**Background**

Operators of packing and machine-tending lines run their own robots and pay for every repair and lost hour. They need a floor-standing four-axis SCARA robot arm for loads that small table-top arms cannot carry. About 300 are to be built a year. The maker is a machine-building shop that cuts metal and folds sheet. It has no heat treatment for castings, and links much longer than half a metre do not fit its milling machine, only a router's table.

**Goals**

- Carry 20 kg at 1200 mm reach; turn the gripper with 20 N m.
- Vertical stroke of at least 350 mm.
- Top speeds: shoulder 220°/s, elbow 300°/s, lift 1000 mm/s, roll 1200°/s.
- Return to a taught point within 0.1 mm.
- Sweep at least 250° round the base.
- Bring three 6 mm air lines and 12 signals to the outer link.
- A motor can be changed with the arm in place, and any back-up battery without losing position.
- If the control fails at full speed with full load, only cheap parts need replacing.
- Production cost of about €9,000, without the control cabinet.

**Constraints**

- Existing plinths: four M16 on 190 × 240 mm, and two 10 mm dowels 252 mm apart.
- Existing grippers clamp a 25 h7 shank.
- Three-phase 380 V, with no more than 4150 W of rated motor power.
- Mass below 180 kg, for the plants' hoists.
- Nothing above 1.8 m over the plinths, where the cells' lights hang.
- Dry, dusty halls, 5 to 40 °C, two shifts.
- Emergency stop of category 1 to IEC 60204-1; the load must not sink when power fails.

---

**What 20 kg at 1.2 m asks of the joints**

The payload weighs 196 N and tilts the shoulder with 196 × 1.2 = 235 N m. With the arm's own weight I estimate 650 N m. Sideways, I let the tool accelerate at 12 m/s². Stretched, that is 10 rad/s² at the shoulder. Inertia is about 20 × 1.2² for the load, 42 × 0.9² for the head and 21 × 0.35² for the inner arm, 65 kg m² in all, so the links ask about 650 N m of the shoulder, before the motor's own inertia. The elbow sees about 12 kg m² at 20 rad/s², or 240 N m.

**Lift the tool, not the arm**

A column could raise the whole arm. It would lift some 83 kg, and at 1 m/s that takes 83 × 9.81 = 814 W just against gravity. Lifting only shaft, frame and load, 27 kg, takes 265 W. With 4150 W for four axes, the lift goes into the outer arm.

Both links are 600 mm. Links of 700 and 500 reach as far, but folded to 145° they leave a dead circle of 408 mm radius instead of 361 mm. The stroke is 400 mm, which leaves 50 mm for taller grippers.

**No backlash at shoulder and elbow**

One arcminute of play at the shoulder moves the tool by 1200 × 0.00029 = 0.35 mm, so ordinary planetary gearheads lose. Both joints get strain-wave units with their own crossed-roller bearings, size 45 and size 32, ratio 80. With the circular spline as output, the motor turns 81 times as fast as the arm.

- Shoulder: 2 kW, 380 N m rated and 900 peak, against 650 for the links. 220°/s takes 2970 rpm.
- Elbow: 1 kW, 150 N m rated and 390 peak, against 240 for the links. 300°/s takes 4050 rpm of the 5000 allowed. At both joints the rotors' inertia, times 81², must still be added.

The shoulder's motor hangs in the pedestal. The elbow's stands on the outer arm, shaft down.

The bearings limit the speed before the motors do. I estimate tilting moments of 1020 N m at the shoulder, where 1130 is allowed, and 450 at the elbow, where 580 is. At 180°/s stretched, the load already feels 3.14² × 1.2 = 11.8 m/s², so the controller holds the loaded shoulder there. The loaded elbow is held at 256°/s, where 4.47² × 0.6 = 12 m/s².

**Screw and spline side by side**

A single shaft with both screw and spline tracks is compact, but costly, and wear in either track scraps both. I separate them. A hollow 30 mm spline shaft turns the tool. A 20 × 20 ball screw 62 mm behind it drives a carriage. Two 16 mm rods join carriage and end plate and run in ball bushings, so they share the moment of that offset, 400 × 0.062 = 25 N m, with the spline shaft.

Lifting 27 kg at 5 m/s² needs 27 × 14.8 = 400 N. The 750 W motor gives 650 N through a 1:1 belt, and reaches 1000 mm/s at 3000 rpm. Holding takes 265 × 0.02 / 2π = 0.84 N m, and the motor's brake holds 3.2.

The roll motor, 400 W, drives the spline hub through a 10:1 gearhead and a 2:1 belt: 22 N m rated. At the peak of 28 N m the belt pulls 28 / 0.0398 = 700 N, hence 30 mm width and steel cords. A 1200°/s roll takes 4000 rpm.

**Castings for 300 a year**

Die-casting tools for links this size would have to be paid off over 300 pieces a year, and welded boxes would need straightening and more labour. Sand casting serves the cost aim.

The inner arm is a closed box with 10 mm walls, in A356. In service, at 1020 N m, its waist sees only about 5 MPa; it is shaped for stiffness. The outer arm is an open tray, so that the motors and the lift unit drop in from above. The foundry delivers both in T6, and the router faces each underside first as the datum for the bearing seats. Draft is 1° or more.

The pedestal and its top plate are grey iron: cheap, and heavy where weight helps. Covers are laser-cut sheet, folded or rolled, which needs no moulds. Deck, carriage, motor flanges and pulleys are milled or turned from 6061; the spline hub and motor adapters are C45 with ground seats.

**Stops that are spent, not repaired**

A runaway shoulder carries an estimated 540 J. From first touch to the hose pipe the arm has about 5.4°, or 11 mm at 120 mm from the axis. Over that way 540 J mean nearly 50 kN on average, too much for a rubber block that fits there. So a steel pin under the arm, 120 mm from the axis, meets a urethane cap and then a 6061 pin of 15 mm. The drive's peak torque presses it with 900 / 0.12 = 7.5 kN, or 42 MPa, far below its yield. In a crash it yields from about 177 mm² × 275 MPa = 49 kN and is upset. A new one screws in on its M6 stud.

At the elbow, a 20 mm steel pin in a urethane sleeve bends instead. Both pins have 40 mm shanks sunk in ribs across the castings. Urethane rings end the lift 3 mm past each software limit.

**Twelve lines over two joints**

Hollow joints would hide the leads, but need larger reducers with motors beside them. The height limit leaves room for a free 38 mm hose from pedestal to head, which is cheaper and can be changed without opening a joint. It carries three motor leads, three encoder leads, brake, user signals, earth and three air tubes.

Its eight electrical leads for motors, brake and signals end in M12 plugs on a shelf in the pedestal, and no plug fits another's socket. A gland grips the leads at the head, and a steel plate hands the pull to a bracket on the casting, so no cover carries it.

**Building and mending it**

The shoulder drive is built under its top plate and lowered into the pedestal; the inner arm follows. The head is completed on the bench: elbow drive, spline hub, roll drive, lift, shaft and rods. Rods and deck are tightened only after the carriage has run the stroke and centred them. Then the head goes on, then hose and covers.

For a new shoulder motor, a plug in the arm opens the way to the shaft screw, and the 130 mm motor leaves through a window 136 mm wide and 200 high. The other motors are under covers. Four battery cells have separate fuses and diodes, so one can be changed while the others hold the count. Zeros are found again with gauge pins and a gauge block.

**Check against the brief**

- 20 kg at 1200 mm: the reducers' bearings carry it by estimate, with the speed limits above and the load's centre at the tip of the shaft; a load that hangs lower or to one side must move more slowly. The shoulder's margin is only a tenth, so its moment must be reworked from weighed parts. At the bottom of the stroke, 240 N sideways act 0.52 m under the spline nut and put 125 N m on it; that is to be tested.
- 20 N m roll: met, 1.27 × 10 × 2 = 25 N m, or 22 after losses.
- Stroke: met over most of the area with 400 mm. Missed behind the pedestal: with the shoulder past 85° and the elbow past 130° on the same side, the controller leaves 140 mm, less the tool's length. Even with both at their ends, 140° and 145°, the tool is 360 − 140 − 145 / 2 = 147.5° from straight ahead, outside the 125° to each side that the brief's sweep asks, so nothing changes.
- Speeds: each axis reaches its own with a light load. Missed with 20 kg: the stretched shoulder makes 180°/s, and 220 only inside 810 mm; the elbow makes 256°/s. Before release the buyer must say whether that is enough for the lines; if not, both joints need larger reducers and the tool a stronger spline, at more cost and weight.
- 0.1 mm: to be tested at a steady temperature. Missed when the hall warms by 4 °C, as the stretched arms grow by 1200 × 0.0000215 × 4 = 0.10 mm; the controller must correct for that, which it doesn't yet.
- Sweep: met, 280°. The sockets' leads behind the pedestal are a keep-out.
- Air and signals: met, three lines and 12 cores. They end on the outer arm's cover, about 0.3 m behind the tool axis; the gripper's own leads go on from there.
- Plinth and gripper shank: met, 190 × 240 and 252 mm, and 25 h7.
- 380 V, 4150 W: met exactly, 2000 + 1000 + 750 + 400.
- Mass: estimated at 155 kg, to be weighed.
- Height: met. About 1.6 m of hose between ends at 609 and 881 mm cannot rise above 1.57 m. How it swings when folded is to be tested.
- Power failure: met while the lift's belt is whole, as the motor's brake holds over three times the load. Missed with a torn belt, which would let the load sink. Before the first robot ships, the ball screw must get a brake of its own, which closes when the belt tears and holds while the lift motor is out. Three things have to be worked out. Something must notice the tear, and the lift's only encoder sits on the motor's side of the belt. The brake needs a seat on the top bracket, which now ends 3 mm beside the way by which the shaft's cap goes in. And its lead must climb the tower, whose cover must rise, as the screw ends 2.5 mm under it. The model has neither this brake nor the higher cover. How far the load sinks before the brake closes is to be tested. The category 1 stop depends on the cabinet and is to be tested.
- Crash: missed by estimate with the shaft down. The elbow's stop halts the load from 3.1 m/s in 0.026 m; 20 × 3.1² / 0.052 = 3700 N put 1900 N m on the spline nut, 15 times the service load. A coupling that yields above the gripper, or a stronger spline, must be worked out. To be tested is above all whether the pins' seats in the castings stay round and the lift's top bracket stays straight.
- Motor change: to be tried at the shoulder, where the motor must be tilted out. Batteries: met.
- Dust and temperature: the angular-contact bearings and the rods' bushings are sealed, and the ball screw runs under covers; to be tested. The spline nut and the end plate's bearing work in the open, and must be ordered with seals, which the model doesn't name.
- Two shifts: not shown. The lines' cycles must give the mean torques, for 380 and 150 N m rated, and the lives of reducers, screw and belts.
- Cost: not costed; offers and shop hours must be added up before release. Sand castings, folded covers, separate screw and spline, and the outside hose serve it.

The belts are the weak spot in service. Changing either means lifting out the lift unit, and for the roll belt the roll drive and the lift motor must come up as well.

design.py (build123d, millimetres) builds the pieces and their assembly, and ends with product, the parts list, where each made piece names the folder of its shop programs. Its other words: bodies: what moves as one, the first standing still; joins: how the copies of a body hold; joints: a tree, each at 0 in the pose drawn; stops: copies that meet at the end of a range; couples: gears, screws, belts and cables; cables: drawn only; order: each copy with the way it comes from, and how far; show: about six seconds of the product at work; stands: false if it is held, hung or bolted down; mounted: what a wall, door or bench holds; in_place: wound, tied or threaded where it sits; yearly: how many are made in a year; spec: the ratings, loads, sizes and flows of such a product; drives: what moves each axis; tools: tool points with their payload; unit: two parts of one bought reducer or screw. Part 1 of 4:

FILE: design.py
"""Four-axis SCARA, 1200 mm reach, 20 kg payload: J1 stands on the z axis, the stretched arm points to -x."""

from functools import cache
from math import asin, atan2, cos, degrees, hypot, pi, radians, sin, sqrt, tan
from typing import NamedTuple

from build123d import *


# ---------------------------------------------------------------- shop standards
FIT = 0.03  # a pilot is so much under its bore, which is gauged to ISO 286 H7
LEAD = 0.5  # lead-in chamfer
WIDE_FIT = 0.1  # a milled seat has so much more play where a dowel clocks in it, or a block lies in it
PRESS, CUP_PRESS, SEAL_PRESS = 0.015, 0.04, 0.2  # interference of a journal ground to m5, a drawn cup and a rubber case
NIP, SHIM_T = 0.03, 0.5  # each bearing pair is measured in its seat and gets the shim rings with which its cap presses it by NIP; SHIM_T at nominal sizes
DRAFT, STOCK, CAST_R = 1, 3, 2  # castings: draft, machining stock, least inside radius
PITCH = {3: 0.5, 4: 0.7, 5: 0.8, 6: 1, 8: 1.25, 10: 1.5, 12: 1.75, 36: 1.5}  # coarse, but for the grease plug
TAP_DRILL = {3: 2.5, 4: 3.3, 5: 4.2, 6: 5, 8: 6.8, 10: 8.5, 12: 10.2, 36: 34.5}
CLEARANCE = {3: 3.4, 4: 4.5, 5: 5.5, 6: 6.6, 8: 9, 10: 11, 16: 18}
SHEET_HOLE = {3: 4, 4: 5}  # in covers, for the scatter of bending and rolling
COUNTERBORE = {5: 9.5, 6: 11, 8: 15, 10: 17.5}
CAP_HEAD = {3: (5.5, 2.5), 4: (7, 3), 5: (8.5, 4), 6: (10, 5), 8: (13, 6), 10: (16, 8)}  # ISO 4762: head, key
CLINCH = {3: (4.2, 6.3, 1.5), 4: (5.4, 7.9, 2)}  # hole, body, height
KEY = {12: (4, 1.8), 14: (5, 2.3), 19: (6, 2.8), 22: (6, 2.8), 45: (8, 2.1)}  # DIN 6885: width, depth in the hub; the low form on the thin hub of 45
DRILL_POINT, DOWEL_D, DOWEL_L = 140, 6, 20
FINE = 1.5  # pitch of locknuts and hose fittings
UP, DOWN, FRONT, BACK, LEFT, RIGHT = (0, 0, 1), (0, 0, -1), (-1, 0, 0), (1, 0, 0), (0, -1, 0), (0, 1, 0)
ON_FLOOR = (Align.CENTER, Align.CENTER, Align.MIN)

# ---------------------------------------------------------------- axes
INNER_LENGTH = OUTER_LENGTH = 600
INNER_Z, HEAD_Z = 423, 576  # undersides of the two arms
SHOULDER_RANGE, ELBOW_RANGE, ROLL_RANGE = 140, 145, 360
STROKE, HEADROOM, OVERTRAVEL = 400, 20, 3

# ---------------------------------------------------------------- base
FOOT_T, FOOT_R, FOOT_W, FOOT_BACK = 25, 172, 280, 115
FOOT_BOLTS, FOOT_DOWEL_D, FOOT_DOWEL_Y, SPOT_D, SPOT_Z = (190, 240), 10, 126, 31, 24  # the spot faces take ISO 7089 washers for M16
BARREL_D, BARREL_H, BASE_H, PLATE_D, BASE_BLEND = 270, 364, 400, 275, 6
BARREL_WALL, FOOT_BORE, NECK_D, NECK_H, NECK_CIRCLE = 22, 130, 206, 32, 240
BOX_W, BOX_BACK, BOX_Z = 150, 222, 36
BOX_WALL, BOX_THROAT_X, BOX_THROAT_Z, CORE_R = 14, 158, 300, 8
EYE_AT, EYE_THREAD = (148, 60), (12, 22)  # for two eyebolts DIN 580, whose 54 mm rings turn clear of the stop blocks; a third sling goes round the inner arm
CLAMP, CLAMP_BORE, CLAMP_SCREWS, CLAMP_Z = (59, 30, 21), 30, 40, 350  # half of a DIN 3015 clamp, size 4
CLAMP_PAD, CLAMP_PAD_R, BASE_EARTH_Y, CABLE_WAY = (104, 36), 10, 41, 36
# The hose's leads plug in on a shelf of two treads, with 14 mm or more for fingers round each coupling nut; no plug fits another's socket
SHELF_W, SHELF_FLANGE, SHELF_TOP, SHELF_TAB_W, SHELF_SCREWS = 116, 12, 300, 56, (36, 328)
SHELF_BAR, SHELF_WINDOW_W, SHELF_R = 14, 90, 5  # the bars over and under its two windows
UPPER_TREAD, LOWER_TREAD = (188, 86, 205), (94, 104, 120)  # x of the free edge, width and height: one points back, one forward
MOTOR_LEADS = {"elbow power": (174, -33), "lift power": (174, 0), "roll power": (174, 33)}  # on the upper tread
SIGNAL_LEADS = {"elbow encoder": (106, 0), "roll encoder": (106, -38), "lift encoder": (134, 19), "brake": (134, -19), "user": (106, 38)}  # on the lower one
MOTOR_PLUG, SIGNAL_PLUG, LEAD_SOCKET = (18, 58), (15, 45), (15, 10, 8)  # M12, IEC 61076-2: diameter, length, and the thread's length; the plugs pass the hose
PANEL_T, PANEL_ANGLE, PANEL_Z0, PANEL_Z1 = 2, 72, 65, 317
PANEL_SCREW_ANGLE, PANEL_EDGE, WINDOW_W, WINDOW_H = 60, 13, 136, 200  # the shoulder's motor passes the window
REAR_W, REAR_H, REAR_SCREWS = 147, 360, (136, 110)
REAR_Z = (BOX_Z + BASE_H) / 2
SOCKET_Z, SOCKET_PITCH, SOCKET_H = 168, 56, 22
SOCKET_FLANGE, SOCKET_CUT, SOCKET_HOLES, SOCKET_DEPTH = (43, 93, 4), (35, 65), (32, 83), 20  # size 10B housing
POWER_PINS, SIGNAL_PINS = (3, 6, 2.5), (6, 7, 1.6)  # columns, rows, diameter
REAR_UNION_Z, REAR_UNION_PITCH, EARTH_AT = 82, 24, (45, 82)
BOARD, BOARD_HOLES, BOARD_Z, STANDOFF_H = (80, 50, 1.6), (70, 40), 340, 10
BOARD_PLUGS = [(22, -8), (-22, -8)]  # from the cells, to the encoders
HOLDER, HOLDER_HOLES, HOLDER_Z, CELL_D, CELL_L, CELL_PITCH = (64, 56, 12), 30, 268, 14.3, 50.3, 15
BLOCK_X0, BLOCK_X1, BLOCK_W, BLOCK_H, BLOCK_NOSE, BLOCK_R, BLOCK_EDGE = 140, 222, 70, 52, (38, 26), 5, 2
BLOCK_SCREWS, BLOCK_SCREWS_X = (24, 55), 198
HOSE_X, HOSE_D, PIPE_D, PIPE_H, FITTING_D, FITTING_H = 170, 38, 42, 123, 50, 34
HOSE_THREAD, HOSE_THREAD_L, HOSE_BORE, HOSE_SOCKET = 36, 12, 31, 26
GLAND_H, GLAND_THREAD, GLAND_CONE, GLAND_SOCKET, GLAND_NUT_AF = 24, 44, (33, 38, 12), 16, 46  # the head's fitting is a gland: its cone's diameters and height
INSERT_Z, INSERT_H, INSERT_SLIT, INSERT_SQUEEZE = 1, 14, 0.2, 0.5  # free, the insert stands so far into cone and nut
TUBE_D = 6
LEADS = {  # in the hose: diameter, and radius and angle of the place there
    "lift power": (6, 11.5, 0), "lift encoder": (5.5, 11.5, 40), "user": (6, 11.5, 80), "elbow encoder": (5.5, 11.5, 120), "roll encoder": (5.5, 11.5, 160), "elbow power": (6, 11.5, 200),
    "air 3": (TUBE_D, 11.5, 240), "air 2": (TUBE_D, 11.5, 280), "air 1": (TUBE_D, 11.5, 320), "earth": (3, 3.6, 20), "brake": (3.5, 3.6, 140), "roll power": (6, 3.6, 260),
}
SHOULDER_PIN = (24, 19, 120)  # diameter, length, distance from the axis
ELBOW_PIN = (26, 38, 178)  # over its urethane sleeve
PIN_SHANK_D, SHOULDER_SHANK, ELBOW_SHANK = 40, 40, 24  # each pin's shank stands so deep in a dam across its arm
PIN_CORE, PIN_SUNK, SLEEVE_PRESS = 20, 6.5, 0.5
STOP_BLOCK, STOP_R, STOP_ROUND, BUFFER_D = (28, 60, 20), 116, 5, 18  # the block's height is that of its upstand over the top plate
STOP_SINK, STOP_UPSTAND, STOP_SCREWS, STOP_GAP = 18, 24, (4, 21), 0.25  # its pocket's depth, its upstand's length, its screws, and degrees from the range's end to the buffer
CRUSH_PIN, CRUSH_STUD, BUFFER_H, BUFFER_FLOOR = (15, 24), (6, 9), 8, 2  # diameter and length; the buffer is a cap on its end
# Zeros are found again with gauge pins: the shoulder's pin touches one in the top plate, and one drops through the outer arm into the inner one at the elbow.
# The lift is set on a gauge block between end plate and nose flange, and the roll with the tool end's flat parallel to the end plate's flank.
SHOULDER_GAUGE_D, ELBOW_GAUGE, TOOL_FLAT = 8, (80, 150), (1, 30)  # the pin; radius and angle of the holes; depth and length

# ---------------------------------------------------------------- inner arm: origin on J1, at its underside
INNER_H, INNER_W, SHOULDER_R, INNER_ELBOW_R, INNER_BLEND = 139, 150, 108, 93, 60
INNER_PARTING, INNER_LEAN, INNER_EDGE = 57, 9, 7
INNER_WALL, INNER_RIBS, RIB_T, RIB_H, RAMP = 10, (230, 320, 410), 8, 16, 40
SHOULDER_FLOOR, SHOULDER_ZONE, ELBOW_DECK, ELBOW_ZONE, LID_RIM = 27, 106, 28, 90, 16
SHOULDER_DAM, ELBOW_DAM = ((-68, -28, 28, 38), 54), ((-48, -18, 30, 45), 30)  # round the stop pins' shanks: x of foot and crest from the pin, and height
PILOT_DEPTH, ELBOW_PILOT, SPOT_DEPTH, RING_WELL, GREASE_PLUG = 6, 8, 2, (146, 3), (36, 16, 42, 5)  # the core's prints pass the plugs' holes
PRESSURE_RING_T = 3  # steel between the reducers' screws and the castings
LID_T, LID_EDGE = 4, 6
SHOULDER_LID = (190, 166, 2)  # lid, opening, depth of its seat
ELBOW_LID = (150, 126, LID_T)

# ---------------------------------------------------------------- outer arm: origin on the tool axis, at its underside
HEAD_W, RIM_Z, HEAD_PARTING, HEAD_BLEND, HEAD_EDGE, RIM_ROUND = 150, 115, 69, 100, 3, 5
HEAD_LOWER = [(0, 69.5, 82), (23, 73.2, 87.4), (46, 75.2, 90.2), (HEAD_PARTING, 76, 91)]  # height, half width, radius at the elbow
HEAD_UPPER = [HEAD_LOWER[-1], (92, 75.5, 89.8), (RIM_Z, HEAD_W / 2, 87)]
TRAY_W, TRAY_R, TRAY_FLOOR, NOSE_FLOOR, NOSE_ZONE, LIP_Z, BOSS_D = 130, 76, 10, 35, 86, 134, 20
PULLEY_WELL_D, PULLEY_WELL_Z = 88, 33
SKIN_T, SHEET_T, SEAM, FLANGE_W, SCREW_INSET = 2, 1.5, 0.5, 18, 9
TOWER_Z, TOWER_BACK, SEAM_X, MIDDLE_Z, SLOPE_X, MIDDLE_BACK = 629, 165, 158, 314, 240, 310
SLOPE_Z = MIDDLE_Z - (MIDDLE_BACK - SLOPE_X)
TOWER_FRONT_SCREW, TOWER_SCREW_Z, SEAM_SCREW_X, WAIST_SCREW_Z, LIP_SCREW_Z = 14, (332, 471, 610), 150, 228, 124
MIDDLE_SCREW_X, MIDDLE_LIP_X = (183, 230), 173
TOP_FLANGE_L, BACK_FLANGE_W, CABLE_WINDOW, CABLE_WINDOW_R = 135, 24, (100, 104, 176), 10
GLAND_S, UNION_S, UNION_Y, USER_S, USER_Y, BUTTON_S = 47, (25, 47, 69), -52, 40, 48, 78  # down the slope, and across
GLAND_PLATE, GLAND_EARTH_S = (4, 136, 3), 85  # its start down the slope, width and thickness: it carries the hose to the harness bracket
UNION_THREAD, UNION_H, UNION_AF = 12, 21, 14
USER_BODY, USER_H, USER_FLANGE, USER_HOLES, USER_CUT = 27, 41, (40, 28, 3), 30, 22  # size 3A bulkhead housing
HOOD_W, HOOD_R, HOOD_Z, HOOD_EDGE, HOOD_GAP = 138, 80, 242, 3, 1
HOOD_FLAT = 3  # straight between two rolled bends
PILLAR_X, PILLAR_Y, PILLAR_SPOT_D = (326, 488), 54, 10
NOSE_FLANGE = (106, 100, 8, 18, 30)  # diameters, and the depths of their steps
NOSE_SEAM = (99, 23.5, 1)  # the fine groove round it: its floor, the depth of its lower side, and its width
CLIP_HOLE = (44, 71, 8)  # in each flank of the nose, for a clip on the tool's leads
NOSE_CIRCLE, NOSE_ROOM, NOSE_WEB, NOSE_SHOULDER_D, HUB_SEAT = 88, 77, 4, 70, 30
NUT_D, NUT_L, NUT_FLANGE, NUT_CIRCLE, NUT_PILOT = 47, 80, (75, 10), 60, 12  # ball spline, size 30
SHAFT_D, TOOL_D, TIP_Z, CROSS_HOLE = 30, 25, -188, (6, -95, 205)  # the hole's diameter, height and angle; the tool end is ISO 286 h7, for a split clamp
SHAFT_BORE, GROOVE_R = 16, 2
ROD_D, ROD_X, ROD_Y, END_PLATE_Z, END_PLATE_T, END_PLATE_R = 16, 62, 50, -142, 20, 32
FRAME_W, FRAME_X0, FRAME_X1 = 126, 46, 80
# The drives of lift and roll, and what follows down to the end washers
HUB_BEARING, SHAFT_BEARING, SCREW_BEARING, BUSHING = (45, 75, 16), (25, 47, 12), (15, 32, 9), (16, 24, 30)
SHIM_BORE = {75: 60, 47: 37, 32: 22}  # DIN 988, by the outside
HUB_FLANGE_T, HUB_NECK, HUB_BORE, HUB_SHOULDER_D, HUB_KEY = 16, (68, 4), 32, 52, (25, 5)
HUB_LOCKNUT, SHAFT_LOCKNUT, SCREW_LOCKNUT, SCREW_LOCK_PITCH, LOCK_KEY = (45, 65, 13), (25, 38, 10), (15, 25, 10), 1, 2.5
SHAFT_SPACER, SCREW_SPACER = (25, 32, 7), (15, 20, 7)  # they lift the locknuts clear of cap and deck, so that a key reaches the locking screws
PULLEY_SPACER = (12, 21, 3)  # it spreads the clamp from the ball screw's narrow shoulder over the pulley's boss
BELT_PITCH, BELT_T, BELT_PLAY, PITCH_LINE, TOOTH_D, TOOTH_DEPTH, TOOTH_ROUND, PULLEY_RIM = 5, 1.6, 1, 0.57, 3.2, 2.15, 0.5, (3, 2)  # HTD 5M, ISO 13050
ROLL_BELT_L, LIFT_BELT_L, ROLL_BELT_W, LIFT_BELT_W, ROLL_BELT_Z, LIFT_BELT_Z, PULLEY_WASHER = 975, 375, 30, 20, 36, 50, (43, 3)
MOTOR_PLATE, PLATE_SLOTS, SLOT_TRAVEL, ROLL_PLATE_Z, LIFT_PLATE_Z, DECK_Z, DECK_T = (94, 120, 6), (70, 104), 6, 71, 82, 92, 25
YOKE_ARM, YOKE_BAR, YOKE_T, YOKE_DROP, YOKE_R = (8, 14), 10, 3, 2, 5  # an arm's length before its screw, and its width
DECK_X0, DECK_X1, DECK_W, DECK_R, DECK_SCREWS = 78, 122, 124, 28, (18, 104)
UPRIGHT, UPRIGHT_X, UPRIGHT_SCREWS, UPRIGHT_WINDOW, BRACKET_T, BRACKET_R = (20, 70), 108, 44, (26, 110), 16, 24
SCREW_D, SCREW_LEAD, SCREW_END_D, SCREW_KEY, BALL_NUT, BALL_NUT_FLANGE, BALL_NUT_CIRCLE = 20, 20, 12, (14, 4), (39, 45), (62, 41, 10), 50
CARRIAGE_T, CARRIAGE_R, CARRIAGE_BACK, ROD_SEAT, ROD_PLAY = 30, 36, 86, 4, 0.4  # rods and deck float, and are tightened at the bottom of the stroke
SCREW_CAP, SHAFT_CAP, CAP_T, CAP_SPIGOT = (56, 44, 0), (70, 58, 45), 5, 1  # outside, screw circle, angle of the first screw
BUMPER_D, BUMPER_BORE, BUMPER_H, BUMPER_SEAT = 36, 22, 13, 2
GEARHEAD_D, GEARHEAD_L, GEARHEAD_PILOT, GEARHEAD_CIRCLE, GEARHEAD_SHAFT, GEARHEAD_RATIO = 60, 72, (40, 3), 52, (14, 35), 10
HARNESS_T, HARNESS_Z, HARNESS_R, HARNESS_EARTH = 16, 105, 7, (38, 131)
HARNESS_FOOT, HARNESS_WAIST, HARNESS_HEAD = (122, 137), (36, 208), (92, 232)  # width, and height of the top
GLAND_SCREWS, GLAND_TAIL = (38, 220), 10  # y and z; the tail runs so far past them
TIE, TIE_HOLE, TIE_Z = (6, 3.6, 1), (6, 7), 192  # the lead in it, its width and thickness; the hole's diameter and y
END_WASHER_T, END_WASHER_PILOT = 6, 2


class Motor(NamedTuple):
    frame: float
    length: float
    flange: float
    pilot: float
    pilot_h: float
    circle: float
    screw: int
    shaft: int
    shaft_l: float


class Drive(NamedTuple):
    """A hat-type strain-wave unit and its input: origin on the flexspline's face, the output toward +z."""
    motor: Motor
    ring_d: float
    ring_h: float
    ring_circle: float
    ring_screw: int
    ring_count: int
    out_d: float
    height: float
    out_circle: float
    out_screw: int
    out_count: int
    cup_d: float
    wave_z: float
    wave_web: float
    wave_circle: float
    wave_screw: int
    floor: float
    floor_bore: float
    flange_d: float
    flange_t: float
    seal: tuple
    collar_d: float
    pilot_d: float
    orings: tuple


class Pulley(NamedTuple):
    teeth: int
    bore: int
    boss: float
    length: float
    belt_w: float


SHOULDER_MOTOR = Motor(130, 170, 12, 110, 6, 145, 8, 22, 55)
ELBOW_MOTOR = Motor(80, 120, 8, 70, 3, 90, 6, 19, 35)
LIFT_MOTOR = ELBOW_MOTOR._replace(length=142)  # with its brake
ROLL_MOTOR = Motor(60, 86, 7, 50, 3, 70, 5, 14, 30)
SHOULDER = Drive(SHOULDER_MOTOR, 190, 35, 180, 6, 18, 160, 53, 140, 8, 12, 114, 32, 8, 45, 5, 26, 80, 160, 14, (35, 50, 8), 56, 34, (152, 120, 76))
ELBOW = Drive(ELBOW_MOTOR, 142, 27, 132, 5, 12, 120, 34, 100, 5, 16, 80, 16, 5, 38, 4, 18, 60, 106, 8, (30, 42, 7), 46, 30, (112, 85, 56))
REDUCER_RATIO, COLLAR_T, ORING_CORD, ORING_GROOVE, ORING_STRETCH, FLANGE_SPIGOT, OLDHAM_T = 80, 8, 2, (2.8, 1.6), 0.8, 12, 3
HUB_PULLEY, ROLL_PULLEY = Pulley(50, 45, 56, 38, ROLL_BELT_W), Pulley(25, 14, 26, 37, ROLL_BELT_W)
SCREW_PULLEY, LIFT_PULLEY = Pulley(24, 12, 21, 26, LIFT_BELT_W), Pulley(24, 19, 30, 34, LIFT_BELT_W)


# ---------------------------------------------------------------- sizes that follow from these
def polar(r, angle):
    return r * cos(radians(angle)), r * sin(radians(angle))


def circle(d, count, start=0, x=0):
    return [(x + polar(d / 2, start + 360 * k / count)[0], polar(d / 2, start + 360 * k / count)[1]) for k in range(count)]


def corners(size, x=0, y=0):
    return [(x + i * size[0] / 2, y + j * size[1] / 2) for i, j in ((-1, -1), (1, -1), (1, 1), (-1, 1))]


def pair(x, y):
    return [(x, -y), (x, y)]


def tip_radius(pulley):
    return pulley.teeth * BELT_PITCH / (2 * pi) - PITCH_LINE


def tooth_length(pulley):
    return pulley.belt_w + 2 * BELT_PLAY


def centres(length, a, b):
    """Distance between two pulleys under a belt of that pitch length."""
    straight, step = length - (a.teeth + b.teeth) * BELT_PITCH / 2, (a.teeth - b.teeth) * BELT_PITCH / pi
    return round((straight + sqrt(straight**2 - 2 * step**2)) / 4, 1)


CLAMP_X, CLAMP_PAD_TOP = HOSE_X - CLAMP[2], CLAMP_Z + CLAMP_PAD[1] / 2
FLEX_Z = INNER_Z + PILOT_DEPTH - SHOULDER.height
ELBOW_SEAT = INNER_Z + INNER_H - ELBOW_PILOT + ELBOW.height - HEAD_Z
ELBOW_FLOOR = ELBOW_SEAT + ELBOW.floor
PLATE_SEAT = FLEX_Z - BARREL_H
PLATE_UNDER = PLATE_SEAT - SHOULDER.floor
ROLL_X = centres(ROLL_BELT_L, HUB_PULLEY, ROLL_PULLEY)
LIFT_X = ROD_X + centres(LIFT_BELT_L, SCREW_PULLEY, LIFT_PULLEY)
DECK_TOP = DECK_Z + DECK_T
SCREW_SEAT = 2 * SCREW_BEARING[2] + SHIM_T + CAP_SPIGOT
SHAFT_SEAT = 2 * SHAFT_BEARING[2] + SHIM_T + CAP_SPIGOT
SCREW_BEARING_Z = DECK_TOP - SCREW_SEAT
SCREW_NUT_Z, SCREW_SHOULDER_Z = SCREW_BEARING_Z - SCREW_SPACER[2], LIFT_BELT_Z + SCREW_PULLEY.length + PULLEY_SPACER[2]
HUB_BEARING_Z = HUB_SEAT - 2 * HUB_BEARING[2]
HUB_Z = NUT_FLANGE[1] - NOSE_FLANGE[4]
HUB_NUT_Z = ROLL_BELT_Z + tooth_length(HUB_PULLEY)
HUB_THREAD_Z, HUB_TOP = HUB_NUT_Z - 3, HUB_NUT_Z + HUB_LOCKNUT[2] + 1
HUB_KEY_Z = ROLL_BELT_Z + HUB_KEY[0] / 2 - 2
SCREW_KEY_Z = LIFT_BELT_Z + SCREW_PULLEY.length - SCREW_KEY[0] / 2 - 3
LOWEST, HIGHEST = HEADROOM - STROKE - OVERTRAVEL, HEADROOM + OVERTRAVEL
LOW_BUMPER_Z = DECK_TOP + CAP_T - BUMPER_SEAT
CARRIAGE_Z = LOW_BUMPER_Z + BUMPER_H + BALL_NUT_FLANGE[2] - LOWEST
HIGH_BUMPER_Z = CARRIAGE_Z + HIGHEST + BALL_NUT[1]
BRACKET_Z = HIGH_BUMPER_Z + BUMPER_H - BUMPER_SEAT
TOP_BEARING_Z = BRACKET_Z + BRACKET_T - SCREW_BEARING[2]
UPRIGHT_L = BRACKET_Z - DECK_TOP
SHAFT_BEARING_Z = CARRIAGE_Z + CARRIAGE_T - SHAFT_SEAT
SHAFT_SPACER_Z = SHAFT_BEARING_Z + 2 * SHAFT_BEARING[2]
SHAFT_NUT_Z = SHAFT_SPACER_Z + SHAFT_SPACER[2]
SHAFT_TOP = SHAFT_NUT_Z + SHAFT_LOCKNUT[2] + 2
END_PLATE_TOP = END_PLATE_Z + END_PLATE_T
ROD_L = CARRIAGE_Z - END_PLATE_TOP + 2 * ROD_SEAT
INSIDE = HEAD_W / 2 - SKIN_T  # half width between the covers
LIP_END = MIDDLE_BACK - SHEET_T - 1
PILLAR_Z = RIM_Z - SPOT_DEPTH
PILLAR_L = HOOD_Z - LID_T - PILLAR_Z
HOOD_H = HOOD_Z - LID_T - RIM_Z - HOOD_GAP
LINED = SHEET_T + GLAND_PLATE[2]  # the slope with its plate
HARNESS_X = MIDDLE_BACK - LINED - HARNESS_T / 2
GLAND_NUT_Z = INSERT_Z + INSERT_H - INSERT_SQUEEZE
YOKE_X = MOTOR_PLATE[0] / 2 + SLOT_TRAVEL / 2 + 1
# The stops take a run at full speed with 20 kg, and what has yielded is changed afterwards.
# Shoulder, 540 J: its pin meets the buffer at 140.25 degrees, and upsets the crush pin by 7 mm with 96 kN at most; it stands at 144.9, and would need 685 J to reach the hose pipe at 145.6.
# Elbow, 205 J: its pin meets the inner arm's flank at 150.7 degrees and bends by 4 mm under 50 kN; it stands at 153.2
STOP_FACE = STOP_UPSTAND - STOP_BLOCK[1] / 2
STOP_ANGLE = 180 - SHOULDER_RANGE - STOP_GAP - degrees(asin((STOP_FACE + CRUSH_PIN[1] + BUFFER_FLOOR + SHOULDER_PIN[0] / 2) / SHOULDER_PIN[2]))
GAUGE_ANGLE = 180 - 2 * degrees(asin((SHOULDER_PIN[0] + SHOULDER_GAUGE_D) / 4 / SHOULDER_PIN[2]))


# ---------------------------------------------------------------- holes
class Holes(NamedTuple):
    """Like holes. kind: drilled, reamed or tapped; at: their mouths; out: the way out of them; sink: a counterbore; cone: a countersink."""
    kind: str
    d: float
    at: list
    out: tuple
    depth: float
    through: bool = False
    sink: tuple = (0, 0)
    cone: float = 0

    def places(self, lift=0):
        return [Plane(p, z_dir=self.out).location * Pos(0, 0, lift - self.sink[1]) for p in self.at]


def level(points, z):
    return [(x, y, z) for x, y in points]


def tapped(size, points, z, out, depth, through=False):
    return Holes("tapped", size, level(points, z), out, depth, through)


def clear(size, points, z, out, depth, sunk=0):
    return Holes("drilled", CLEARANCE[size], level(points, z), out, depth, True, (COUNTERBORE[size], sunk) if sunk else (0, 0))


def countersunk(size, points, z, depth, out=UP):
    return Holes("drilled", CLEARANCE[size], level(points, z), out, depth, True, cone=round(2.24 * size, 1))


def dowelled(points, z, out, depth=DOWEL_L / 2 + 1, through=False, d=DOWEL_D):
    return Holes("reamed", d, level(points, z), out, depth, through)


def pilot_of(h):
    """The drill that goes first, and how deep its full diameter reaches."""
    if h.kind == "tapped":
        return TAP_DRILL[h.d], h.depth + 3 * PITCH[h.d]
    return (h.d - 0.2, h.depth + 1) if h.kind == "reamed" else (h.d, h.depth)


def drill(*groups):
    for h in groups:
        r, (d, deep) = h.d / 2, pilot_of(h)
        mouth = [(h.sink[0] / 2, 0), (h.sink[0] / 2, -h.sink[1]), (r, -h.sink[1])] if h.sink[1] else [(h.cone / 2, 0), (r, r - h.cone / 2)] if h.cone else [(r, 0)]
        point = [(d / 2, -h.depth), (d / 2, -deep)] if deep > h.depth else []
        end = [(0, -h.depth)] if h.through else [*point, (0, -deep - d / 2 / tan(radians(DRILL_POINT / 2)))]
        with BuildPart(mode=Mode.PRIVATE) as bit:
            turn([(0, 1), (mouth[0][0], 1), *mouth, (r, -h.depth), *end])
        with Locations(*[Plane(p, z_dir=h.out).location for p in h.at]):
            add(bit.part, mode=Mode.SUBTRACT)


def threads(*groups):
    return [{"male": False, "d": h.d, "pitch": PITCH[h.d], "from": list(p), "to": list(Vector(p) - Vector(h.out) * h.depth)} for h in groups if h.kind == "tapped" for p in h.at]


def thread(male, d, pitch, z0, z1, x=0):
    return [{"male": male, "d": d, "pitch": pitch, "from": [x, 0, z0], "to": [x, 0, z1]}]


def ring_points(j, x=0):
    return circle(j.ring_circle, j.ring_count, 0, x)


def out_points(j, x=0):
    return circle(j.out_circle, j.out_count, 180 / j.out_count, x)


def motor_points(m, x=0):
    return circle(m.circle, 4, 45, x)


def flange_points(m, x=0):
    return pair(x, m.circle / 2)


def cap_points(cap, x=0):
    return circle(cap[1], 4, cap[2], x)


def stop_points():
    return [polar(hypot(STOP_R, y), side * (STOP_ANGLE + degrees(atan2(y, STOP_R)))) for side in (-1, 1) for y in STOP_SCREWS]


def gauge_points(x):
    return [(x + polar(*ELBOW_GAUGE)[0], polar(*ELBOW_GAUGE)[1])]


NECK_POINTS, NECK_DOWEL = circle(NECK_CIRCLE, 8), [polar(NECK_CIRCLE / 2, 112.5)]
BLOCK_POINTS = corners(BLOCK_SCREWS, BLOCK_SCREWS_X)
PANEL_SCREW_Z, PANEL_SCREW_ANGLES = [PANEL_Z0 + PANEL_EDGE, PANEL_Z1 - PANEL_EDGE], [180 + k * PANEL_SCREW_ANGLE / 2 for k in (-1, 0, 1)]
REAR_POINTS = [(side * REAR_SCREWS[0] / 2, REAR_Z + k * REAR_SCREWS[1]) for side in (-1, 1) for k in (-1.5, -0.5, 0.5, 1.5)]
SOCKET_POINTS = [(side * SOCKET_PITCH / 2, SOCKET_Z) for side in (-1, 1)]
SOCKET_SCREW_POINTS = [p for x, y in SOCKET_POINTS for p in corners(SOCKET_HOLES, x, y)]
REAR_UNION_POINTS = [(k * REAR_UNION_PITCH, REAR_UNION_Z) for k in (-1.5, -0.5, 0.5)]
BOARD_POINTS, HOLDER_POINTS = corners(BOARD_HOLES, 0, BOARD_Z), [(side * HOLDER_HOLES / 2, HOLDER_Z) for side in (-1, 1)]
DECK_POINTS = corners(DECK_SCREWS, (DECK_X0 + DECK_X1) / 2)
FRONT_SLOTS, REAR_SLOTS = (pair(side * PLATE_SLOTS[0] / 2, PLATE_SLOTS[1] / 2) for side in (-1, 1))
SHOULDER_PIN_AT, ELBOW_PIN_AT = [(-SHOULDER_PIN[2], 0)], [(OUTER_LENGTH - ELBOW_PIN[2], 0)]
PILLAR_POINTS = [p for x in PILLAR_X for p in pair(x, PILLAR_Y)]
HARNESS_POINTS = pair(HARNESS_X, PILLAR_Y)
ROD_POINTS = pair(ROD_X, ROD_Y)
BALL_NUT_POINTS = [polar(BALL_NUT_CIRCLE / 2, a) for a in (60, 120, 240, 300)]
LIP_SCREWS = [(x, LIP_SCREW_Z) for x in (TOWER_FRONT_SCREW, SEAM_SCREW_X, MIDDLE_LIP_X, MIDDLE_BACK - SCREW_INSET)]
TOWER_SCREWS = [(TOWER_FRONT_SCREW, TOWER_Z - SCREW_INSET), *[(TOWER_BACK - SCREW_INSET, z) for z in TOWER_SCREW_Z], (SEAM_SCREW_X, WAIST_SCREW_Z)]
MIDDLE_SCREWS = [*[(x, MIDDLE_Z - SCREW_INSET) for x in MIDDLE_SCREW_X], (MIDDLE_BACK - SCREW_INSET, WAIST_SCREW_Z)]
USER_POINTS = [(USER_S + side * USER_HOLES / 2, USER_Y) for side in (-1, 1)]

PANEL_TAPS = [Holes("tapped", 4, [(*polar(BARREL_D / 2, a), z) for z in PANEL_SCREW_Z], (*polar(1, a), 0), 10) for a in PANEL_SCREW_ANGLES]
CLAMP_TAPS = [Holes("tapped", 6, [(*p, CLAMP_Z) for p in pair(CLAMP_X, CLAMP_SCREWS / 2)], BACK, 12), Holes("tapped", 4, [(*p, CLAMP_Z) for p in pair(CLAMP_X, BASE_EARTH_Y)], BACK, 8)]
SHELF_TAPS = Holes("tapped", 4, [(*p, SHELF_SCREWS[1]) for p in pair(CLAMP_X, SHELF_SCREWS[0] / 2)], BACK, 10)
PEDESTAL_HOLES = [
    clear(16, corners(FOOT_BOLTS), 0, DOWN, FOOT_T + 2),
    dowelled(pair(0, FOOT_DOWEL_Y), 0, DOWN, 14, d=FOOT_DOWEL_D),
    tapped(10, NECK_POINTS, BARREL_H, UP, 21),
    dowelled(NECK_DOWEL, BARREL_H, UP, DOWEL_L / 2),
    tapped(5, BLOCK_POINTS, BASE_H, UP, BOX_WALL, True),
    Holes("tapped", 4, [(BOX_BACK, y, z) for y, z in REAR_POINTS], BACK, 10),
    tapped(EYE_THREAD[0], pair(*EYE_AT), BASE_H, UP, EYE_THREAD[1]),
    *PANEL_TAPS,
    *CLAMP_TAPS,
    SHELF_TAPS,
]
TOP_PLATE_HOLES = [
    clear(10, NECK_POINTS, BASE_H - BARREL_H, UP, BASE_H - BARREL_H, 11),
    clear(SHOULDER.ring_screw, ring_points(SHOULDER), PLATE_UNDER, DOWN, SHOULDER.floor),
    tapped(8, stop_points(), BASE_H - BARREL_H - STOP_SINK, UP, BASE_H - BARREL_H - STOP_SINK, True),
    tapped(SHOULDER_MOTOR.screw, motor_points(SHOULDER_MOTOR), PLATE_UNDER, DOWN, 17),
    dowelled(NECK_DOWEL, 0, DOWN),
    tapped(4, flange_points(SHOULDER_MOTOR), PLATE_UNDER, DOWN, 13),
    dowelled([polar(SHOULDER_PIN[2], GAUGE_ANGLE)], BASE_H - BARREL_H, UP, 16, d=SHOULDER_GAUGE_D),
]
BLOCK_HOLES = [clear(5, [(x - HOSE_X, y) for x, y in BLOCK_POINTS], BLOCK_H, UP, BLOCK_H, 6)]
STOP_H = STOP_SINK + STOP_BLOCK[2]
STOP_HOLES = [clear(8, [(0, y) for y in STOP_SCREWS], STOP_SINK, UP, STOP_SINK, 8.5), tapped(CRUSH_STUD[0], [(0, STOP_FACE)], STOP_H - BUFFER_D / 2, RIGHT, CRUSH_STUD[1] + 2)]
ELBOW_PIN_HOLES = [tapped(6, [(0, 0)], -ELBOW_SHANK, DOWN, 13)]
INNER_HOLES = [
    clear(SHOULDER.out_screw, out_points(SHOULDER), SHOULDER_FLOOR - SPOT_DEPTH, UP, SHOULDER_FLOOR - SPOT_DEPTH - PILOT_DEPTH),
    clear(ELBOW.out_screw, out_points(ELBOW, -INNER_LENGTH), INNER_H - ELBOW_DECK + SPOT_DEPTH, DOWN, ELBOW_DECK - SPOT_DEPTH - ELBOW_PILOT),
    dowelled([(0, SHOULDER.out_circle / 2)], PILOT_DEPTH, DOWN),
    dowelled([(-INNER_LENGTH, ELBOW.out_circle / 2)], INNER_H - ELBOW_PILOT, UP),
    tapped(GREASE_PLUG[0], [(0, 0)], PILOT_DEPTH, DOWN, SHOULDER_FLOOR - SPOT_DEPTH - PILOT_DEPTH, True),  # grease goes in here, and a key reaches the motor's end screw
    tapped(GREASE_PLUG[0], [(-INNER_LENGTH, 0)], INNER_H - ELBOW_PILOT, UP, ELBOW_DECK - SPOT_DEPTH - ELBOW_PILOT, True),
    tapped(6, SHOULDER_PIN_AT, SHOULDER_SHANK, DOWN, SHOULDER_DAM[1] - SHOULDER_SHANK, True),
    dowelled(gauge_points(-INNER_LENGTH), INNER_H, UP),
    tapped(4, circle(SHOULDER_LID[0] - 2 * LID_EDGE, 6), INNER_H - SHOULDER_LID[2], UP, LID_RIM - SHOULDER_LID[2], True),
    tapped(4, circle(ELBOW_LID[0] - 2 * LID_EDGE, 6, 0, -INNER_LENGTH), ELBOW_LID[2], DOWN, LID_RIM - ELBOW_LID[2], True),
]
LIP_TAPS = [Holes("tapped", 3, [(x, way[1] * INSIDE, z) for x, z in LIP_SCREWS], way, INSIDE - TRAY_W / 2 + 1, True) for way in (LEFT, RIGHT)]
OUTER_HOLES = [
    clear(ELBOW.ring_screw, ring_points(ELBOW, OUTER_LENGTH), ELBOW_FLOOR, UP, ELBOW.floor),
    dowelled(gauge_points(OUTER_LENGTH), 0, DOWN, ELBOW_FLOOR + SPOT_DEPTH + 1, True),
    countersunk(6, ELBOW_PIN_AT, ELBOW_DAM[1], ELBOW_DAM[1] - ELBOW_SHANK),
    tapped(ELBOW_MOTOR.screw, motor_points(ELBOW_MOTOR, OUTER_LENGTH), ELBOW_FLOOR, UP, 11),
    tapped(4, flange_points(ELBOW_MOTOR, OUTER_LENGTH), ELBOW_FLOOR, UP, 10),
    tapped(6, DECK_POINTS, DECK_Z, UP, 15),
    tapped(6, corners(PLATE_SLOTS, LIFT_X), LIFT_PLATE_Z, UP, 15),
    tapped(6, corners(PLATE_SLOTS, ROLL_X), ROLL_PLATE_Z, UP, 15),
    tapped(4, PILLAR_POINTS, PILLAR_Z, UP, 10),
    tapped(6, HARNESS_POINTS, HARNESS_Z, UP, 15),
    tapped(5, circle(NOSE_CIRCLE, 6, 30), 0, DOWN, 13),
    *LIP_TAPS,
    *[Holes("tapped", 4, [(CLIP_HOLE[0], way[1] * CLIP_HOLE[1], CLIP_HOLE[2])], way, 8) for way in (LEFT, RIGHT)],
]
NOSE_HOLES = [clear(5, circle(NOSE_CIRCLE, 6, 30), -NOSE_FLANGE[4], DOWN, NOSE_FLANGE[4], 6)]
HUB_HOLES = [tapped(6, circle(NUT_CIRCLE, 4, 45), HUB_Z, DOWN, HUB_FLANGE_T, True)]
NUT_HOLES = [clear(6, circle(NUT_CIRCLE, 4, 45), -NUT_FLANGE[1], DOWN, NUT_FLANGE[1], 6.5)]
DECK_HOLES = [
    clear(6, DECK_POINTS, DECK_T, UP, DECK_T),
    clear(8, pair(UPRIGHT_X, UPRIGHT_SCREWS / 2), 0, DOWN, DECK_T, 9),
    dowelled([(UPRIGHT_X, 0)], DECK_T, UP, DOWEL_L / 2),
    tapped(4, cap_points(SCREW_CAP, ROD_X), DECK_T, UP, 10),
]
UPRIGHT_HOLES = [h for z, way in ((0, DOWN), (UPRIGHT_L, UP)) for h in (tapped(8, pair(0, UPRIGHT_SCREWS / 2), z, way, 21), dowelled([(0, 0)], z, way))]
BRACKET_HOLES = [clear(8, pair(UPRIGHT_X, UPRIGHT_SCREWS / 2), BRACKET_T, UP, BRACKET_T, 9), dowelled([(UPRIGHT_X, 0)], BRACKET_T, UP, BRACKET_T, True)]
CARRIAGE_HOLES = [
    clear(8, ROD_POINTS, CARRIAGE_T, UP, CARRIAGE_T, 9),
    tapped(5, [(ROD_X + x, y) for x, y in BALL_NUT_POINTS], 0, DOWN, 13),
    tapped(4, cap_points(SHAFT_CAP), CARRIAGE_T, UP, 10),
]
END_PLATE_HOLES = [clear(8, ROD_POINTS, 0, DOWN, END_PLATE_T, 8.5)]
ROD_HOLES = [tapped(8, [(0, 0)], 0, DOWN, 17), tapped(8, [(0, 0)], ROD_L, UP, 17)]
PULL_AT = [(MOTOR_PLATE[0] / 2, 0)]
YOKE_H = YOKE_DROP + MOTOR_PLATE[2] + YOKE_T
YOKE_HOLES = [clear(6, REAR_SLOTS, YOKE_H, UP, YOKE_T), clear(4, [(YOKE_X + YOKE_BAR, 0)], YOKE_DROP + MOTOR_PLATE[2] / 2, BACK, YOKE_BAR)]
LIFT_PLATE_HOLES = [tapped(LIFT_MOTOR.screw, motor_points(LIFT_MOTOR), MOTOR_PLATE[2], UP, MOTOR_PLATE[2], True), tapped(4, PULL_AT, MOTOR_PLATE[2] / 2, BACK, (MOTOR_PLATE[0] - LIFT_MOTOR.pilot) / 2, True)]
ROLL_PLATE_HOLES = [countersunk(5, circle(GEARHEAD_CIRCLE, 4, 45), 0, MOTOR_PLATE[2], DOWN), tapped(4, PULL_AT, MOTOR_PLATE[2] / 2, BACK, 12)]
GEARHEAD_HOLES = [tapped(5, circle(GEARHEAD_CIRCLE, 4, 45), 0, UP, 9), tapped(ROLL_MOTOR.screw, motor_points(ROLL_MOTOR), -GEARHEAD_L, DOWN, 11)]
GLAND_PLATE_HOLES = [tapped(3, USER_POINTS, GLAND_PLATE[2], UP, GLAND_PLATE[2], True)]
HARNESS_HOLES = [
    Holes("drilled", CLEARANCE[6], [(side * PILLAR_Y, HARNESS_FOOT[1], HARNESS_T / 2) for side in (-1, 1)], RIGHT, HARNESS_FOOT[1] - HARNESS_Z, True),
    tapped(6, [(side * GLAND_SCREWS[0], GLAND_SCREWS[1]) for side in (-1, 1)], HARNESS_T, UP, HARNESS_T, True),
    tapped(4, [(side * HARNESS_EARTH[0], HARNESS_EARTH[1]) for side in (-1, 1)], HARNESS_T, UP, 8),
    Holes("drilled", TIE_HOLE[0], [(side * TIE_HOLE[1], TIE_Z, HARNESS_T) for side in (-1, 1)], UP, HARNESS_T, True),
]
CLAMP_HOLES = [clear(6, [(side * CLAMP_SCREWS / 2, 0) for side in (-1, 1)], CLAMP[2], UP, CLAMP[2], 6)]
HOOD_HOLES = [countersunk(4, [(x - OUTER_LENGTH, y) for x, y in PILLAR_POINTS], LID_T, LID_T)]


def lid_holes(lid):
    return [countersunk(4, circle(lid[0] - 2 * LID_EDGE, 6), LID_T, LID_T)]


def cap_holes(cap):
    return [clear(4, cap_points(cap), CAP_T, UP, CAP_T)]


def motor_holes(m):
    return [clear(m.screw, motor_points(m), -m.flange, DOWN, m.flange)]


def shaft_end(d, z, out=UP):
    return [tapped(6 if d > 14 else 5, [(0, 0)], z, out, 18)]


def flange_holes(j):
    """The motor's screws pass through; two of its own clock the flange, and keep it in place while a motor is changed."""
    return [clear(j.motor.screw, motor_points(j.motor), j.flange_t, UP, j.flange_t), clear(4, flange_points(j.motor), 0, DOWN, j.flange_t)]


def adapter_holes(j):
    return [tapped(j.wave_screw, circle(j.wave_circle, 4, 45), j.wave_z, UP, COLLAR_T, True)]


def wave_holes(j):
    return [clear(j.wave_screw, circle(j.wave_circle, 4, 45), j.wave_z + j.wave_web, UP, j.wave_web)]


def ring_holes(j):
    return [tapped(j.ring_screw, ring_points(j), 0, DOWN, 2 * j.ring_screw + 4)]


def output_holes(j):
    return [tapped(j.out_screw, out_points(j), j.height, UP, 2 * j.out_screw + 2), dowelled([(0, j.out_circle / 2)], j.height, UP, DOWEL_L / 2)]


# ---------------------------------------------------------------- features
def broken(profile):
    """The corners of a profile, with each (r, z, chamfer) cut off."""
    out = []
    for k, (r, z, *c) in enumerate(profile):
        for n in (profile[k - 1], profile[(k + 1) % len(profile)]) if c else [None]:
            share = c[0] / hypot(n[0] - r, n[1] - z) if c else 0
            out.append((r + (n[0] - r) * share, z + (n[1] - z) * share) if c else (r, z))
    return out


def turn(profile, mode=Mode.ADD):
    with BuildSketch(Plane.XZ, mode=Mode.PRIVATE) as section:
        Polygon(*broken(profile), align=None)
    revolve(section.sketch, Axis.Z, mode=mode)


def ring(bore, d, z0, z1, edge=None):
    c = (edge,) if edge else ()
    return [(bore / 2, z0, *c), (d / 2, z0, *c), (d / 2, z1, *c), (bore / 2, z1, *c)]


def disc(points, d, z0, z1, mode=Mode.ADD):
    with Locations(*level(points, min(z0, z1))):
        Cylinder(d / 2, abs(z1 - z0), align=ON_FLOOR, mode=mode)


def seat(points, d, mouth, floor):
    """A bore with a lead-in at its mouth."""
    way = 1 if floor > mouth else -1
    with BuildPart(mode=Mode.PRIVATE) as bore:
        turn([(0, mouth), (d / 2 + LEAD, mouth), (d / 2, mouth + way * LEAD), (d / 2, floor), (0, floor)])
    with Locations(*points):
        add(bore.part, mode=Mode.SUBTRACT)


def prism(plan, z0, z1, taper=0, mode=Mode.ADD):
    extrude(Pos(0, 0, z0) * plan, abs(z1 - z0), dir=(0, 0, 1 if z1 > z0 else -1), taper=taper, mode=mode)


def creases(solid, z0, z1, hollow=False):
    """The sharp outside edges between two heights, or the sharp inside ones."""
    normals = {}
    for face in solid.faces():
        for edge in face.edges():
            normals.setdefault(edge, []).append(face.normal_at(edge @ 0.5))
    sharp = [(e, n[0] - n[-1]) for e, n in normals.items() if z0 < (e @ 0.5).Z < z1 and n[0].get_angle(n[-1]) > 17]
    return [e for e, step in sharp if solid.is_inside(e @ 0.5 + step * 0.3) == hollow]


def hexagon(across, z0, z1, mode=Mode.ADD):
    with BuildSketch(mode=Mode.PRIVATE) as plan:
        RegularPolygon(across / 2, 6, major_radius=False)
    prism(plan.sketch, z0, z1, mode=mode)


def outline(points, r=0):
    with BuildSketch(mode=Mode.PRIVATE) as plan:
        Polygon(*points, align=None)
        if r:
            fillet(plan.vertices(), r)
    return plan.sketch


def key(d, z0, z1):
    """The parallel key that a bought shaft comes with."""
    with BuildSketch(Plane.YZ, mode=Mode.PRIVATE) as plan:
        with Locations((0, (z0 + z1) / 2)):
            SlotOverall(z1 - z0, KEY[d][0] - FIT, rotation=90)
    extrude(plan.sketch, d / 2 + KEY[d][1] - 0.3)


def key_floor(d, size):
    return d / 2 + KEY[d][1] - 0.1 - size[1]


def key_seat(d, size, z):
    """For a loose key; size: its length and height."""
    with BuildSketch(Plane.YZ.offset(key_floor(d, size)), mode=Mode.PRIVATE) as plan:
        with Locations((0, z)):
            SlotOverall(size[0], KEY[d][0], rotation=90)
    extrude(plan.sketch, size[1], mode=Mode.SUBTRACT)

def keyway(d, z0, z1):
    with Locations((0, 0, z0)):
        Box(d / 2 + KEY[d][1], KEY[d][0], z1 - z0, align=(Align.MIN, Align.CENTER, Align.MIN), mode=Mode.SUBTRACT)


def waisted(x0, r0, x1, r1, width, blend):
    """Two round ends, joined by a waist that blends into them."""
    with BuildSketch(mode=Mode.PRIVATE) as plan:
        with Locations(((x0 + x1) / 2, 0)):
            Rectangle(x1 - x0, width)
        for x, r in ((x0, r0), (x1, r1)):
            with Locations((x, 0)):
                Circle(r)
        fillet([v for v in plan.vertices() if x0 + 1 < v.X < x1 - 1 and abs(abs(v.Y) - width / 2) < 0.01], blend)
    return plan.sketch


def keyhole(half, r):
    """Plan of the outer arm: a round nose, straight flanks, and the elbow's boss."""
    reach = sqrt((r + HEAD_BLEND) ** 2 - (half + HEAD_BLEND) ** 2)
    x, y = OUTER_LENGTH - reach * r / (r + HEAD_BLEND), (half + HEAD_BLEND) * r / (r + HEAD_BLEND)
    with BuildSketch(mode=Mode.PRIVATE) as plan:
        with BuildLine():
            ThreePointArc((0, half), (-half, 0), (0, -half))
            Line((0, -half), (OUTER_LENGTH - reach, -half))
            TangentArc((OUTER_LENGTH - reach, -half), (x, -y), tangent=(1, 0))
            ThreePointArc((x, -y), (OUTER_LENGTH + r, 0), (x, y))
            TangentArc((OUTER_LENGTH - reach, half), (x, y), tangent=(1, 0))
            Line((OUTER_LENGTH - reach, half), (0, half))
        make_face()
    return plan.sketch


def nosed(x, r, points, corner):
    """A plate with a round nose about x, whose flanks run to the first of points; these are mirrored about the x axis."""
    dx, dy = points[0][0] - x, points[0][1]
    a = degrees(atan2(dy, dx)) + degrees(atan2(sqrt(dx**2 + dy**2 - r**2), r))
    touch = (x + polar(r, a)[0], polar(r, a)[1])
    with BuildSketch(mode=Mode.PRIVATE) as plan:
        with BuildLine():
            ThreePointArc(touch, (x - r, 0), (touch[0], -touch[1]))
            FilletPolyline((touch[0], -touch[1]), *[(u, -v) for u, v in points], *points[::-1], touch, radius=corner)
        make_face()
    return plan.sketch


def bent(points, t):
    """Section of a bent sheet, from the corners of its outside; the metal lies to their right. The inner radius is t."""
    ways = [(Vector(b) - Vector(a)).normalized() for a, b in zip(points, points[1:])]
    normals = [Vector(w.Y, -w.X) for w in ways]
    inner = [Vector(p) + (m + n) * (t / (1 + m.dot(n))) for p, m, n in zip(points, [normals[0], *normals], [*normals, normals[-1]])]
    with BuildSketch(mode=Mode.PRIVATE) as section:
        with BuildLine():
            FilletPolyline(*points, radius=2 * t)
            FilletPolyline(*inner, radius=t)
            Line(points[0], inner[0])
            Line(points[-1], inner[-1])
        make_face()
    return section.sketch


def across(side_view, half, mode=Mode.ADD):
    """Extrudes a view drawn in x and z to both sides."""
    extrude(Plane.XZ * side_view, half, both=True, mode=mode)


def pierce(points, d, half=HEAD_W):
    with Locations(*[(x, 0, z) for x, z in points]):
        Cylinder(d / 2, 2 * half, rotation=(90, 0, 0), mode=Mode.SUBTRACT)


def side_flanges(start, way, length, width):
    """Both turned-in edges of a panel that runs from start (x, z) along way; they stand to its right."""
    inward = Vector(way[1], 0, -way[0])
    for side in (-1, 1):
        plane = Plane((start[0], 0, start[1]), x_dir=(0, side, 0), z_dir=Vector(0, side, 0).cross(-inward))
        section = bent([(INSIDE - 3 * SHEET_T, 0), (INSIDE, 0), (INSIDE, -width)], SHEET_T)
        extrude(plane * section, length, dir=(way[0], 0, way[1]))


# ---------------------------------------------------------------- base
def foot_section(edge=0):
    """The foot across y: its top falls from the parting by the draft"""
    crown = FOOT_T + FOOT_W / 2 * tan(radians(DRAFT))
    with BuildSketch(mode=Mode.PRIVATE) as section:
        Polygon((-FOOT_W / 2, 0), (FOOT_W / 2, 0), (FOOT_W / 2, FOOT_T), (0, crown), (-FOOT_W / 2, FOOT_T), align=None)
        if edge:
            fillet(section.vertices().group_by(Axis.Y)[1], edge)
    return section.sketch


def foot_plan():
    back = FOOT_BACK + FOOT_W / 2 * tan(radians(DRAFT))
    front = -sqrt(FOOT_R**2 - (FOOT_W / 2) ** 2)
    with BuildSketch(mode=Mode.PRIVATE) as plan:
        with BuildLine():
            ThreePointArc((front, FOOT_W / 2), (-FOOT_R, 0), (front, -FOOT_W / 2))
            Polyline((front, -FOOT_W / 2), (FOOT_BACK, -FOOT_W / 2), (back, 0), (FOOT_BACK, FOOT_W / 2), (front, FOOT_W / 2))
        make_face()
        fillet([v for v in plan.vertices() if v.X > 0 and abs(v.Y) > 1], BASE_BLEND * 2)
    return plan.sketch


@cache
def pedestal_skin():
    with BuildSketch() as box_plan:
        Circle(BARREL_D / 2)
        Rectangle(BOX_BACK, BOX_W, align=(Align.MIN, Align.CENTER))
        fillet([v for v in box_plan.vertices() if 0 < v.X < BARREL_D / 2], BASE_BLEND)
    sag = BOX_W * tan(radians(DRAFT))  # draft under the box
    with BuildPart() as box:
        extrude(Plane.YZ * outline([(0, BOX_Z - sag / 2), (BOX_W, BOX_Z + sag / 2), (BOX_W, BASE_H), (-BOX_W, BASE_H), (-BOX_W, BOX_Z + sag / 2)]), BOX_BACK, both=True)
        prism(box_plan.sketch, 0, BASE_H, mode=Mode.INTERSECT)
        disc([(0, 0)], PLATE_D + 1, BARREL_H, BASE_H, Mode.SUBTRACT)
    with BuildPart() as skin:
        extrude(Plane.YZ * foot_section(), FOOT_R, both=True)
        prism(foot_plan(), 0, BOX_Z, mode=Mode.INTERSECT)
        fillet([e for e in creases(skin.solid(), FOOT_T - 1, BOX_Z) if e.center().X < -BARREL_D / 2], CAST_R)
        extrude(Plane.YZ * foot_section(CAST_R), FOOT_R, both=True, mode=Mode.INTERSECT)
        disc([(0, 0)], BARREL_D, 0, BARREL_H)
        add(box.part)
        fillet(creases(skin.solid(), 0, FOOT_T + 5, hollow=True), CAST_R)
    return skin.part


@cache
def pedestal_room(past=5):
    """What the core leaves; it runs on past each opening."""
    r, neck, top = BARREL_D / 2 - BARREL_WALL, NECK_D / 2 - STOCK, BASE_H - BOX_WALL
    side = [(r / 2, BOX_Z + BOX_WALL), (BOX_BACK + past + CORE_R, BOX_Z + BOX_WALL), (BOX_BACK + past + CORE_R, top), (BOX_THROAT_X, top), (BOX_THROAT_X, BOX_THROAT_Z + 20), (r / 2, BOX_THROAT_Z - 20)]
    with BuildPart() as room:
        turn([(0, -past), (FOOT_BORE / 2, -past), (FOOT_BORE / 2, FOOT_T), (r, FOOT_T + 1, CORE_R), (r, BARREL_H - NECK_H - 20), (neck, BARREL_H - NECK_H), (neck, BARREL_H + past), (0, BARREL_H + past)])
        with BuildPart(mode=Mode.PRIVATE) as box:
            across(outline(side), BOX_W / 2 - BOX_WALL)
            fillet([e for e in box.edges() if r / 2 + 1 < e.center().X < BOX_BACK + past], CORE_R)
        add(box.part)
        with BuildSketch(Plane.YZ):
            with Locations((0, (PANEL_Z0 + PANEL_Z1) / 2)):
                RectangleRounded(WINDOW_W, WINDOW_H, 2 * CORE_R)
        extrude(amount=-BARREL_D / 2 - past)
        fillet([e for e in creases(room.solid(), 0, BARREL_H) if hypot(e.center().X, e.center().Y) < BARREL_D / 2], CORE_R / 2)
    return room.part


def clamp_pad():
    """The flat for the cable clamp and the earth lugs, in y and z; it runs out below."""
    return outline(corners((CLAMP_PAD[0], CLAMP_PAD_TOP - BOX_THROAT_Z), 0, (CLAMP_PAD_TOP + BOX_THROAT_Z) / 2), CLAMP_PAD_R)


def make_pedestal():
    with BuildPart() as part:
        add(pedestal_skin())
        add(pedestal_room(), mode=Mode.SUBTRACT)
        seat([(0, 0)], NECK_D, BARREL_H, BARREL_H - NECK_H - 6)
        disc(corners(FOOT_BOLTS), SPOT_D, SPOT_Z, SPOT_Z + 6, Mode.SUBTRACT)
        disc([(HOSE_X, 0)], CABLE_WAY, CLAMP_PAD_TOP - 1, BASE_H, Mode.SUBTRACT)
        extrude(Plane.YZ.offset(CLAMP_X) * clamp_pad(), BOX_THROAT_X - CLAMP_X + 1, dir=BACK, mode=Mode.SUBTRACT)
        drill(*PEDESTAL_HOLES)
    return part.part


def top_plate_profile():
    top, bore, spigot = BASE_H - BARREL_H, SHOULDER.floor_bore / 2, (NECK_D - FIT - WIDE_FIT) / 2
    return [(bore, PLATE_UNDER, 1), (spigot, PLATE_UNDER, 1), (spigot, 0), (PLATE_D / 2, 0, 1), (PLATE_D / 2, top, 2), (SHOULDER.ring_d / 2, top, LEAD), (SHOULDER.ring_d / 2, PLATE_SEAT), (bore, PLATE_SEAT, LEAD)]


def stop_pockets():
    return [Rot(0, 0, side * STOP_ANGLE) * outline(corners(STOP_BLOCK, STOP_R), STOP_ROUND - LEAD) for side in (-1, 1)]


def make_top_plate():
    with BuildPart() as part:
        turn(top_plate_profile())
        for pocket in stop_pockets():
            prism(pocket, BASE_H - BARREL_H - STOP_SINK, BASE_H - BARREL_H, mode=Mode.SUBTRACT)
        drill(*TOP_PLATE_HOLES)
    return part.part


def make_front_panel():
    r = BARREL_D / 2
    with BuildPart() as part:
        with BuildSketch(Plane.XZ.rotated((0, 0, 180 - PANEL_ANGLE / 2))):
            Polygon(*ring(2 * r, 2 * (r + PANEL_T), PANEL_Z0, PANEL_Z1), align=None)
        revolve(axis=Axis.Z, revolution_arc=PANEL_ANGLE)
        drill(*[Holes("drilled", SHEET_HOLE[4], [tuple(p.position) for p in h.places(PANEL_T)], h.out, 2 * PANEL_T, True) for h in PANEL_TAPS])
    return part.part


def make_connector_panel():
    """Lies flat: x across the robot, y the height over the floor, z outward."""
    with BuildPart() as part:
        with BuildSketch():
            with Locations((0, REAR_Z)):
                RectangleRounded(REAR_W, REAR_H, 4)
            with Locations(*SOCKET_POINTS):
                RectangleRounded(*SOCKET_CUT, 2, mode=Mode.SUBTRACT)
            for points, d in ((REAR_POINTS, SHEET_HOLE[4]), (SOCKET_SCREW_POINTS + [EARTH_AT], CLINCH[4][0]), (BOARD_POINTS + HOLDER_POINTS, CLINCH[3][0]), (REAR_UNION_POINTS, UNION_THREAD + 0.4)):
                with Locations(*points):
                    Circle(d / 2, mode=Mode.SUBTRACT)
        extrude(amount=PANEL_T)
    return part.part


def shelf_top():
    return SHELF_SCREWS[1] + 6
